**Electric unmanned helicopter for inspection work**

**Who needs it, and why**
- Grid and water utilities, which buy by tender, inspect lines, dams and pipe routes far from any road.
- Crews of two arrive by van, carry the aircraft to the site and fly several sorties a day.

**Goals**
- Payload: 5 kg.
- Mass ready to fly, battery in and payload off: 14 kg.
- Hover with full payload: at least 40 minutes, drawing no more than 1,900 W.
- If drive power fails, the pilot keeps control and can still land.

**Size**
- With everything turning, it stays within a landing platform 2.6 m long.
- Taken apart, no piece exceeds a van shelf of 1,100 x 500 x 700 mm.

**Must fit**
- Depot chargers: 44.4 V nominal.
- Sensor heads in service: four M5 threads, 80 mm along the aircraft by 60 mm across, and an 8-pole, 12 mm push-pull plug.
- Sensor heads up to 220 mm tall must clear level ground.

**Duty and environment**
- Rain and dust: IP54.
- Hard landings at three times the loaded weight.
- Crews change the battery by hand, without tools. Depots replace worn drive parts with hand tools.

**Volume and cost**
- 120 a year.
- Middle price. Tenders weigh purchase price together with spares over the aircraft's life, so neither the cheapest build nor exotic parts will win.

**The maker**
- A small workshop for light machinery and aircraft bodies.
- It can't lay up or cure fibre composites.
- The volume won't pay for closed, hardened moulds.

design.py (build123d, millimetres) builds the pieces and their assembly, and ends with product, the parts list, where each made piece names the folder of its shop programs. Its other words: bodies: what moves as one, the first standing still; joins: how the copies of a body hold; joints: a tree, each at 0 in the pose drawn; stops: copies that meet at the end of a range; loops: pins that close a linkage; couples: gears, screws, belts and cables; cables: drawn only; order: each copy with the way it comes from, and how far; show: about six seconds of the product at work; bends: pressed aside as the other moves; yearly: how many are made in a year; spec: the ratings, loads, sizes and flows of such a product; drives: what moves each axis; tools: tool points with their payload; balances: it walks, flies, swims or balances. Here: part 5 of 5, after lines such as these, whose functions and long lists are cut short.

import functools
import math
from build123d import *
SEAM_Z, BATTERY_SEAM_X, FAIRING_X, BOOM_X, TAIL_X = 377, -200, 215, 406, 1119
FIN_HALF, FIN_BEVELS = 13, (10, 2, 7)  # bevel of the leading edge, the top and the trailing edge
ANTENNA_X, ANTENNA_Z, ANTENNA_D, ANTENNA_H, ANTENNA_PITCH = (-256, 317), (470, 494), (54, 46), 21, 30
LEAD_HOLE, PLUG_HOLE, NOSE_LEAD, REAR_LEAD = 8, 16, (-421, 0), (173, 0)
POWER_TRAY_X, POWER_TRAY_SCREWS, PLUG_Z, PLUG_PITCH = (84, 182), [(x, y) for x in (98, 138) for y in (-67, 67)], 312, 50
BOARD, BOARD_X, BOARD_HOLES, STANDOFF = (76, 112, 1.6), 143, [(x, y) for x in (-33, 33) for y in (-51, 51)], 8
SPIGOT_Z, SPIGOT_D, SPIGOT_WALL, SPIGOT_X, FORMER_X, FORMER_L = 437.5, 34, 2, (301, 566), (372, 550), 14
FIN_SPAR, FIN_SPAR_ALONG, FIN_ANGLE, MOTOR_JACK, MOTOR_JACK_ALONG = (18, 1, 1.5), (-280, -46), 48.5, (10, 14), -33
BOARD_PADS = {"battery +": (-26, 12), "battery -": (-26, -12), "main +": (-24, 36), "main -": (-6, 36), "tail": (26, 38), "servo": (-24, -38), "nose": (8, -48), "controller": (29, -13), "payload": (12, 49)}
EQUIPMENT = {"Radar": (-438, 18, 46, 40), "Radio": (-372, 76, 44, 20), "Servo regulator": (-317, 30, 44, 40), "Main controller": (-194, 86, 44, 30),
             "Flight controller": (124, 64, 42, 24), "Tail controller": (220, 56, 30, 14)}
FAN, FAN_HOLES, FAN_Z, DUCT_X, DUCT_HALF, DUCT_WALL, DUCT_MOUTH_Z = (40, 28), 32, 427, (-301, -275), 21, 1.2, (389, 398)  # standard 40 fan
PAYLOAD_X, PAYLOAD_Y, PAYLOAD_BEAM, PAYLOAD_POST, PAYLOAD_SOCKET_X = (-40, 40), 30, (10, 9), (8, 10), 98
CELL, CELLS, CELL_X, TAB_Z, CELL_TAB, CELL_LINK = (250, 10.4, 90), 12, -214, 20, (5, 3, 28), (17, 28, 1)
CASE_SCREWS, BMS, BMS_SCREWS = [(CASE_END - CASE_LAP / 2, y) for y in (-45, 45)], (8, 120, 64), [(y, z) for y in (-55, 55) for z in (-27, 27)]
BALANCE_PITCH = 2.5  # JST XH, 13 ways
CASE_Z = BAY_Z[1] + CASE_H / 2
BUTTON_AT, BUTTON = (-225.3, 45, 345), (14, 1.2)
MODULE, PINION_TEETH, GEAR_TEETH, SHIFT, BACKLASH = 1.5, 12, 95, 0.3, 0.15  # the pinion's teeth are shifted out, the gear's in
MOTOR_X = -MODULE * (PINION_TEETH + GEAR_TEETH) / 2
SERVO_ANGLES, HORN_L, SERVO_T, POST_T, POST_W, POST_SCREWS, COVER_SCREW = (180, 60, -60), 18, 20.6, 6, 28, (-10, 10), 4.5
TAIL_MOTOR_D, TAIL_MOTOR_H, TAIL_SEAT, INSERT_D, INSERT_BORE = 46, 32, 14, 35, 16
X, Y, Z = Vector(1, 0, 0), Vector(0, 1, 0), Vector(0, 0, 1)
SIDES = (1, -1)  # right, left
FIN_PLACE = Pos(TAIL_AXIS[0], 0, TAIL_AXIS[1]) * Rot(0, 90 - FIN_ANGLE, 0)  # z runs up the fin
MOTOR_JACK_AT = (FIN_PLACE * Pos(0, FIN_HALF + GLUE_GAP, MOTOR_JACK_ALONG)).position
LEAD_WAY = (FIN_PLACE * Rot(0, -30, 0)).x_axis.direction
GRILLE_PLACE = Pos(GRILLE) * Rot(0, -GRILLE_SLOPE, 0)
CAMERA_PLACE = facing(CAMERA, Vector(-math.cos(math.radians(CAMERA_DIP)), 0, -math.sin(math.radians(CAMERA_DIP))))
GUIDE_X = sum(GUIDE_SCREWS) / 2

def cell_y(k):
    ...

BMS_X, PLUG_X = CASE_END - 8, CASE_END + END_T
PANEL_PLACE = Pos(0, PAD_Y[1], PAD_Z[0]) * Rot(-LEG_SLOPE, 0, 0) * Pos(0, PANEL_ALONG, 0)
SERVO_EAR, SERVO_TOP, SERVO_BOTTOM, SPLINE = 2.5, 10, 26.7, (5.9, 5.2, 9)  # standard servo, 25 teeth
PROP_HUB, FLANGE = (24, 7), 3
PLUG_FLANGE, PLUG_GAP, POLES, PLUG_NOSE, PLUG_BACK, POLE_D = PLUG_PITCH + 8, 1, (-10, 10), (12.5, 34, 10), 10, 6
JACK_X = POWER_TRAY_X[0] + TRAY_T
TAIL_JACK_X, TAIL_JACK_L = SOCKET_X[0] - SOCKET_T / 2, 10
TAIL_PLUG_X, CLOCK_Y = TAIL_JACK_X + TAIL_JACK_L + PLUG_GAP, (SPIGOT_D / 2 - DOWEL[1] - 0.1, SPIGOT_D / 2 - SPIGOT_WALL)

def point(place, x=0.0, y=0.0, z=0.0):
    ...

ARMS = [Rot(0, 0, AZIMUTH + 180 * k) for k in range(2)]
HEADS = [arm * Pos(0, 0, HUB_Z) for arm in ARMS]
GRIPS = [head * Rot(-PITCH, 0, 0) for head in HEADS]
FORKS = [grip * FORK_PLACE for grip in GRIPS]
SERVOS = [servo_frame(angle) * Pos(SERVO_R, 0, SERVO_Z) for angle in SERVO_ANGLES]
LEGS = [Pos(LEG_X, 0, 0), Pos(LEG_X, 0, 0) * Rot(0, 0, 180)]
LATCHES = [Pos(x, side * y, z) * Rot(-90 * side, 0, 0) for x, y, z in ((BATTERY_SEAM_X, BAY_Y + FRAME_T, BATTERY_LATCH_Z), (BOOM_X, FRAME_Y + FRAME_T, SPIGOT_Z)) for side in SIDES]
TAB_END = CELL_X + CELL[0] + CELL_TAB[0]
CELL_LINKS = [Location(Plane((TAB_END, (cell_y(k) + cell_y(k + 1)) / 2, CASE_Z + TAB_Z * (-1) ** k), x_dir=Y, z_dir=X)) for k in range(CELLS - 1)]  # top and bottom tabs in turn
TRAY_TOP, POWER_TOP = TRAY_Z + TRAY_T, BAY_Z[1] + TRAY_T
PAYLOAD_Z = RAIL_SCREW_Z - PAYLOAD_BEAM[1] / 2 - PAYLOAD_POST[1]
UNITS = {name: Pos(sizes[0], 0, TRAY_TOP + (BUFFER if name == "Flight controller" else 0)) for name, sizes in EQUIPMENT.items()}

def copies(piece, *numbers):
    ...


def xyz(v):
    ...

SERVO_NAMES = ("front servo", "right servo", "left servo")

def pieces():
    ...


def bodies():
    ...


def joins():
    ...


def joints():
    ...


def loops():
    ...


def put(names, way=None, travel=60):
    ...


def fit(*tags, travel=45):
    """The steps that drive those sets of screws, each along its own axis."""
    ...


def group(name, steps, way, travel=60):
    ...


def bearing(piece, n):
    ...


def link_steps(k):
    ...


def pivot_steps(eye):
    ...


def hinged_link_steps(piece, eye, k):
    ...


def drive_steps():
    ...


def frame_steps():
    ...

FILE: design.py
def skin_steps():
    steps = []
    for hand, out in (("right", Y), ("left", -Y)):
        rib = [put(["Fairing rib-1", "Roof rib-1"], -Y, 170)] if hand == "right" else []
        steps += group(f"{hand} fairing", [put(f"Fairing {hand}-1"), put(f"Cowl vent {hand}-1", out), *rib], out, 180)
    for k, (hand, out) in enumerate((("right", Y), ("left", -Y))):
        steps += group(f"{hand} belly", [put(f"Belly {hand}-1"), put(f"Belly vent {hand}-1", out), put(f"Sill-{k + 1}", -out, 100)], out, 100)
    steps += [*fit("belly"), put(copies("Payload post", 1, 2, 3, 4), -Z)]
    for k, (hand, out) in enumerate((("right", Y), ("left", -Y))):
        skid = [put(f"Skid {hand}-1"), *fit(("knee inserts", k)), put(f"Skid cover-{k + 1}", -out), put(f"Leg-{k + 1}", -out), *fit(("knee washers", k), ("knee", k)), put(f"Leg panel-{k + 1}", (LEGS[k] * PANEL_PLACE).z_axis.direction)]
        steps += group(f"{hand} leg", skid, -Z)
    return steps + [*fit("feet"), put("Inlet grille-1", -GRILLE_PLACE.z_axis.direction), put("Antenna pad-1", Z), put("Antenna-2", Z), *group("mast cover", [put("Mast cover-1"), put("Rear seal-1", Z)], Z, 100), *fit("mast cover"),
                    put(copies("Link seal", 1, 2, 3)) | {"in_place": "opened"}, *group("roof spine", [put("Roof spine-1"), put("Front seal-1", Z)], Z),
                    put("Nose cap-1", -X), *fit("nose cap"), put("Cowl right-1", Y, 100), put("Cowl left-1", -Y, 100), *fit("cowl", "roof", "sills"),
                    *group("sensor pod", [put("Sensor pod-1"), {"put": ["Camera-1"], "path": [xyz(CAMERA_PLACE.z_axis.direction * -3), [0, 0, 40]]}], -Z), *fit("pod")]


def head_steps():
    steps = [put("Hub-1"), put("Spindle-1", HEADS[0].x_axis.direction, 100)]
    for k, n in enumerate((1, 2)):
        out = HEADS[k].x_axis.direction
        grip = [put(f"Grip-{n}"), put(bearing("Grip bearing", 2 * n - 1), -out), put(bearing("Grip bearing", 2 * n), out, 80), put(f"Thrust spacer-{n}", out, 80),
                put([f"Thrust bearing cage-{n}", f"Thrust bearing race-{n}"], out, 80), put(f"Pitch arm-{n}", -GRIPS[k].y_axis.direction), *fit(("pitch arm", k))]
        steps += [put(f"Head damper-{n}", out), put(f"Damper spacer-{n}", out), *group(f"grip {n}", grip, out, 80), put(f"Spindle washer-{n}", out, 70)]
    steps += [*fit("spindle", travel=80), put("Head button-1", Z), *fit("head button")]
    for k, n in enumerate((1, 2)):
        side = ARMS[k].y_axis.direction
        follower = [put(f"Follower arm-{n}"), *pivot_steps(n), *group(f"follower link {n}", hinged_link_steps(f"Knuckle-{n}", n + 2, n + 8), -side), *fit(("elbow", k))]
        steps += group(f"follower {n}", follower, side)
    steps += [*fit("followers"), *group("swash centre", [put("Turning ring-1"), put(["Swash ball-1", "Swash ball seat-1"], -Z)], -Z), *fit("follower balls")]
    for k, n in enumerate((1, 2)):
        steps += [*group(f"pitch link {n}", link_steps(k + 2), -ARMS[k].y_axis.direction), *fit(("arm ball", k))]
    ring = [put("Fixed ring-1"), put(bearing("Swash bearing", 1), Z), *fit("race washers", "race")]
    return steps + [*fit("pitch balls"), *group("fixed ring", ring, -Z), put("Swash retaining ring-1") | {"in_place": "wound"}]


def boom_steps():
    up = FIN_PLACE.z_axis.direction
    root = [put("Boom spigot-1"), put("Tail plug-1", -X), put("Dowel-7", Y, 30), put("Root former-1", -X, 150), put("Dowel-8", Y, 30), put("Boom former-1", X), put(copies("Boom key", 1, 2), -X, 130), *fit("boom inserts"),
            put("Boom spar-1", X, 170), put("Fin root-1", X), put("Fin spar-1", up, 80), put("Fin head-1", up)]
    return [put("Boom right-1"), *group("boom root", root, -Y, 80), put(["Tail insert-1"], -Y), put("Tail motor socket-1", Y), *group("tail light", [put("End cap-1"), put("Tail light-1", -X)], -Y), put("Boom left-1", -Y),
            put(["Tail motor stator-1", "Tail motor bell-1"], Y), *fit("tail motor"), put("Tail motor plug-1", Y), put("Tail propeller-1", Y), *fit("propeller")]


def keeper(n):
    return put([f"Latch keeper-{n}", f"Keeper plate-{n}"], LATCHES[n - 1].z_axis.direction)


def battery_steps():
    front = [put("Battery front-1"), put("Power button-1", -X), *fit("battery inserts"), put("Battery handle-1", -X), *fit("handle"), keeper(1), keeper(2), *fit("battery keepers")]
    shells = group("case", [put("Battery shell-1"), put("Battery shell-2", Z), put(copies("Cell pad", *range(1, 9)), X, 270)], X)
    end = [put("Battery end-1"), put("Battery plug-1", X), *fit("battery plug"), put("Protection board-1", -X), *fit("protection board")]
    stack = [put("Cell-1")]
    for n in range(1, CELLS):
        stack += [*([] if n % 2 else [put(f"Cell spacer-{n // 2}", Y)]), put(f"Cell-{n + 1}", Y)]
    return [*front, *shells, *group("cells", [*stack, put(copies("Cell link", *range(1, CELLS)), X)], X, 300), *group("battery end", end, X), *fit("battery end")]


def order():
    steps = [*drive_steps(), *frame_steps(), *skin_steps(), *group("rotor head", head_steps(), Z, 100), *fit("hub bolt", "hub nut", "ring balls"),
             keeper(3), keeper(4), *fit("boom keepers"), *group("boom", boom_steps(), X, 130), *group("battery", battery_steps(), -X, 600)]
    steps += [put([f"Latch housing-{k + 1}", f"Latch lever-{k + 1}"], place.z_axis.direction) for k, place in enumerate(LATCHES)] + fit("battery latches", "boom latches")
    for k, n in enumerate((1, 2)):
        up = FORKS[k].z_axis.direction
        steps += [*group(f"blade {n}", [put(f"Main blade-{n}"), put(f"Nose bar-{n}", -up), put(f"Blade cover-{n}", -up), put(f"Root bush-{2 * n - 1}", up), put(f"Root bush-{2 * n}", -up)], FORKS[k].x_axis.direction), *fit(("blade bolt", k), ("blade nut", k))]
    return steps


def cable(d, colour, *points, on="frame"):
    """A point is (x, y, z), with a direction after it where one is set."""
    spots = [Vector(p[:3]) for p in points]
    ways = [(b - a).normalized() for a, b in zip(spots, spots[1:])]
    smooth = [ways[0], *(a + b for a, b in zip(ways, ways[1:])), ways[-1]]
    return {"d": d, "finish": f"{colour} rubber", "through": [[on, xyz(spot), xyz((p[3] if len(p) > 3 else way).normalized())] for p, spot, way in zip(points, spots, smooth)]}


def pad(name):
    x, y = BOARD_PADS[name]
    return (BOARD_X + x, y, POWER_TOP + STANDOFF + BOARD[2])


TAIL_PLUG_END = TAIL_PLUG_X + 14
CONTROLLER_END = EQUIPMENT["Main controller"][0] + EQUIPMENT["Main controller"][1] / 2


def cell_leads():
    """8 AWG from the end cells to the protection board, and a balance lead from each end and each link to its socket."""
    out, face = [], BMS_X - BMS[0]
    for side, colour in zip(SIDES, ("red", "black")):
        y = side * cell_y(CELLS - 1)
        out.append(cable(6.5, colour, (TAB_END + 2, y, CASE_Z - TAB_Z - 6, Z), (TAB_END + 5.5, y, CASE_Z, Z), (TAB_END + 6.5, y - side * 22, CASE_Z + 22, -Y * side), (face - 2, side * 22, CASE_Z + 22), on="battery"))
    ends = [Vector(TAB_END, cell_y(k), CASE_Z - TAB_Z + 10) for k in (0, CELLS - 1)]
    for k, start in enumerate([ends[0], *(point(link, z=CELL_LINK[2]) for link in CELL_LINKS), ends[1]]):
        out.append(cable(1.2, "white", tuple(start), (face - 5, (k - CELLS / 2) * BALANCE_PITCH, CASE_Z + math.copysign(3, start.Z - CASE_Z)), on="battery"))
    return out


def past_gear(y, z):
    """Forward over a cable guide, above the main gear."""
    return [(GUIDE_X + 54, y, z, -X), (GUIDE_X - 54, y, z, -X)]


def to_nose(y, z, inner, high):
    """On past the motor, and in over the main controller."""
    return [*past_gear(y, z), (-120, (y + inner) / 2 - 5, (z + high) / 2 + 12), (-175, inner, high, -X)]


# Rails. 44.4 V, 70 A (120 A for some seconds, with both motors at their peak and the cells at 3.3 V): 12 cells, copper links, protection board with fuse (150 A), battery plug (150 A), 8 AWG to the power board's screw terminals.
# From there: the main controller (58 A, 95 A peak, 10 AWG on ring lugs), the tail controller (12 A, 22 A peak), the servo regulator (2 A) and, behind a 5 A fuse, the payload socket.
# 7.4 V, 12 A: servo regulator, the flight controller's servo rail, three servos. If the 44.4 V fails, its back-up cell keeps servos, flight controller and radio alive for an autorotation.
# 12 V, 2 A: power board, radio, and from its socket radar, camera and fan. 5 V, 1.5 A: power board, flight controller, both antennas. The tail light takes 5 V from the tail controller.
# The main and tail motors are plugged to their controllers by three phases each; the flight controller commands these and the servos, and reads the battery's voltage, the antennas, the radio, the radar and the payload.
# Stop: the button makes the protection board cut the 44.4 V; by radio the flight controller stops both motors and leaves the servos powered.
def cables():
    out, regulator, radio = cell_leads(), point(UNITS["Servo regulator"], z=EQUIPMENT["Servo regulator"][3]), point(UNITS["Radio"], 32, z=EQUIPMENT["Radio"][3])
    fin, jack = FIN_PLACE.z_axis.direction, MOTOR_JACK_AT - Y * (MOTOR_JACK[1] + 3)
    for pole, colour, y, lane in (("+", "red", POLES[1], 0), ("-", "black", POLES[0], 6)):
        main = pad("main " + pole)
        out += [cable(6.5, colour, (BMS_X, y, PLUG_Z), (PLUG_X - PLUG_BACK, y, PLUG_Z), on="battery"), cable(6.5, colour, (JACK_X + PLUG_BACK, y, PLUG_Z, X), (*pad("battery " + pole), -Z)),
                cable(5.5, colour, (*main, Z), (main[0], 52 + lane, 365, Z), *past_gear(53.3 + lane, 405.4), (-116, 40 + lane, 424 + lane), (-131, 22 + lane, 428), (CONTROLLER_END, 9 + lane, 428, -X))]
    out += [cable(5, "black", (CONTROLLER_END, y, 413, X), (MOTOR_X - 30, y, 419, X)) for y in (-6, 0, 6)]
    out += [cable(5, "black", (*pad("tail"), Z), (168, 12, 360), (171, 8, 395, Z), (192, 8, 414, X)),
            cable(6, "black", (248, 0, 414, X), (TAIL_JACK_X - FLANGE, 0, SPIGOT_Z, X)),
            cable(5, "black", (TAIL_PLUG_END, 0, 442, X), (570, 0, 442, X), (940, 0, 428, X), (*point(FIN_PLACE, -19, 0, -225), fin), (*point(FIN_PLACE, -19, -3, -90), fin), (*point(FIN_PLACE, -22, -4, -58), fin),
                  (*(jack - LEAD_WAY * 16), LEAD_WAY), (*(jack + Y * 0.5), LEAD_WAY), on="boom"),
            cable(4, "black", tuple(point(FIN_PLACE, 0, FIN_HALF + 6, MOTOR_JACK_ALONG + MOTOR_JACK[0] / 2)), tuple(point(FIN_PLACE, 0, TAIL_SEAT + 2, 1 - TAIL_MOTOR_D / 2)), on="boom"),
            cable(2, "white", (TAIL_PLUG_END, 0, 432, X), (570, 0, 432, X), (930, 14, 424, X), (1020, 14, 424, X), (TAIL_X, 0, 410, X), on="boom"),
            cable(4, "grey", (*pad("controller"), Z), (172, -12, 360), (175, -8, 408, Z), (156, -8, 428, -X)),
            cable(2, "grey", (156, 2, 428, X), (192, -2, 417, X)),
            cable(3, "grey", (146, 8, 438.5, Z), (175, 8, 466), (300, 8, 474, X), (ANTENNA_X[1], 8, ANTENNA_Z[1], Z)),
            cable(4, "red", (*pad("servo"), Z), (83, -55, 365, Z), *to_nose(-56.3, 404.6, -16, 442), (-250, -16, 453, -X), (-300, -16, 460, -X), (regulator.X, -16, regulator.Z, -Z)),
            cable(3, "yellow", (*pad("nose"), Z), (120, -61, 355), *to_nose(-60.3, 404.2, -11, 447), (-250, -11, 456, -X), (-324, -11, 456, -X), (radio.X, -11, radio.Z, -Z)),
            cable(4, "black", (100, -21, 436, -Y), (86, -42, 424), *to_nose(-52.2, 404.6, -5, 442), (-250, -5, 453, -X), (-300, -5, 460, -X), (regulator.X, -5, regulator.Z, -Z)),
            cable(3, "grey", (107, -21, 437, -Y), (90, -49, 428), *to_nose(-58.7, 407.9, 0, 448), (-250, 1, 456, -X), (-324, 1, 456, -X), (radio.X, 1, radio.Z, -Z)),
            cable(3, "grey", (104, -21, 437.5, -Y), (86, -44, 430), *to_nose(-54.6, 408.2, 8, 453), (-240, 8, 453, -X), (ANTENNA_X[0], 8, ANTENNA_Z[0], Z)),
            cable(2, "grey", (96, -21, 434, -Y), (80, -38, 426), *past_gear(-51.6, 408.2), (-116, -36, 426), (CONTROLLER_END, -14, 428, -X)),
            cable(3, "grey", (-410, 12, 418), (-429, 12, 418)),
            cable(2, "red", (regulator.X - 15, 15, 440, -X), (radio.X, 15, radio.Z, -Z)),
            *(cable(1.3, colour, (radio.X, y, radio.Z, Z), (-326, y, 452, X), (-280, y + 5, 452, X), (DUCT_X[1] + FAN[1] / 2, y + 5, FAN_Z + FAN[0] / 2, -Z)) for colour, y in (("yellow", 9), ("black", 11))),
            cable(3.5, "red", (*pad("payload"), Z), (135, 49, 302, -X), (112, 22, 296), (PAYLOAD_SOCKET_X, 2, POWER_TOP + 4, -Z)),
            cable(2.5, "grey", (156, -14, 424, X), (180, -15, 405, -Z), (168, -22, 345), (116, -22, 302), (PAYLOAD_SOCKET_X, -2, POWER_TOP + 4, -Z)),
            cable(1.5, "grey", (-410, 0, 416, -X), (NOSE_LEAD[0], 0, 406, -Z), (NOSE_LEAD[0], 0, 396, -Z), (-432, 0, 386, -X), (*point(CAMERA_PLACE, z=-12), -X)),
            cable(2.5, "brown", (92, 8, 430, -X), (*point(SERVOS[2], y=SERVO_T + SERVO_BOTTOM, z=-24), -X)),
            cable(2.5, "brown", (92, 16, 434, -X), (55, 38, 434), (10, 54, 434, -X), (*point(SERVOS[1], 10, 40, -24), Vector(-1, -0.7))),
            cable(2.5, "brown", (92, -12, 434, -X), (50, -38, 434), (15, -44, 434, -X), (*point(SERVOS[0], -10, 42, -24), -X)),
            cable(1.2, "grey", (*BUTTON_AT, X), (-218, 50, 343, Y), (-216.5, 66, 320, Vector(0, 1, -1)), (-210, 70.6, 313, X), (44, 70.6, PLUG_Z, X), (55, 62, PLUG_Z, -Y), (55, 50, PLUG_Z), on="battery")]
    return out


def servos(*angles):
    return dict(zip(SERVO_NAMES, angles))


RATIO, ROTOR_RPM, TAIL_RPM = GEAR_TEETH / PINION_TEETH, 1200, 8000
product = {
    "name": "Electric unmanned helicopter",
    "yearly": 120,
    "pieces": pieces(),
    "bodies": bodies(),
    "joins": joins(),
    "joints": joints(),
    "stops": [{"joint": "battery", "at": 0, "between": ["Battery front-1", "Bay plate-1"]}, {"joint": "boom", "at": 0, "between": ["Root former-1", "Boom socket-2"]}],
    "loops": loops(),
    "bends": [[f"Link seal-{k + 1}", link] for k, link in enumerate(("Guide link-1", "Link rod-1", "Link rod-2"))],
    "couples": [{"follows": "motor", "drive": "rotor", "ratio": RATIO, "between": ["Pinion-1", "Main gear-1"]}],
    "drives": [{"joint": "rotor", "by": ["Main motor stator-1", "Main motor bell-1"], "rated": 17, "peak": 26, "speed": 6 * ROTOR_RPM},
               {"joint": "tail rotor", "by": ["Tail motor stator-1", "Tail motor bell-1"], "rated": 0.5, "peak": 0.9, "speed": 6 * TAIL_RPM},
               *({"joint": name, "by": [f"Servo case-{k + 1}", f"Servo output-{k + 1}"], "rated": 1.1, "peak": 3.2, "speed": 460} for k, name in enumerate(SERVO_NAMES))],
    "tools": [{"on": "Payload beam-1", "at": [sum(PAYLOAD_X) / 2, 0, PAYLOAD_Z], "payload_kg": 5}],
    "balances": True,
    "cables": cables(),
    "order": order(),
    "show": [{"move": {"rotor": 180, "tail rotor": 1080, **servos(-25, -25, -25)}, "seconds": 1.2},
             {"move": {"rotor": 720, "tail rotor": 4320, **servos(25, 25, 25)}, "seconds": 1.6, "steady": True},
             {"move": {"rotor": 1260, "tail rotor": 7560, **servos(-10, 20, 20)}, "seconds": 1.4, "steady": True},
             {"move": {"rotor": 1800, "tail rotor": 10800, **servos(10, -8, 25)}, "seconds": 1.4, "steady": True},
             {"move": {"rotor": 2160, "tail rotor": 12960, **servos(0, 0, 0)}, "seconds": 1.2}],
    "spec": {"grams": 14000, "volts": 44.4, "watts": 1900}}
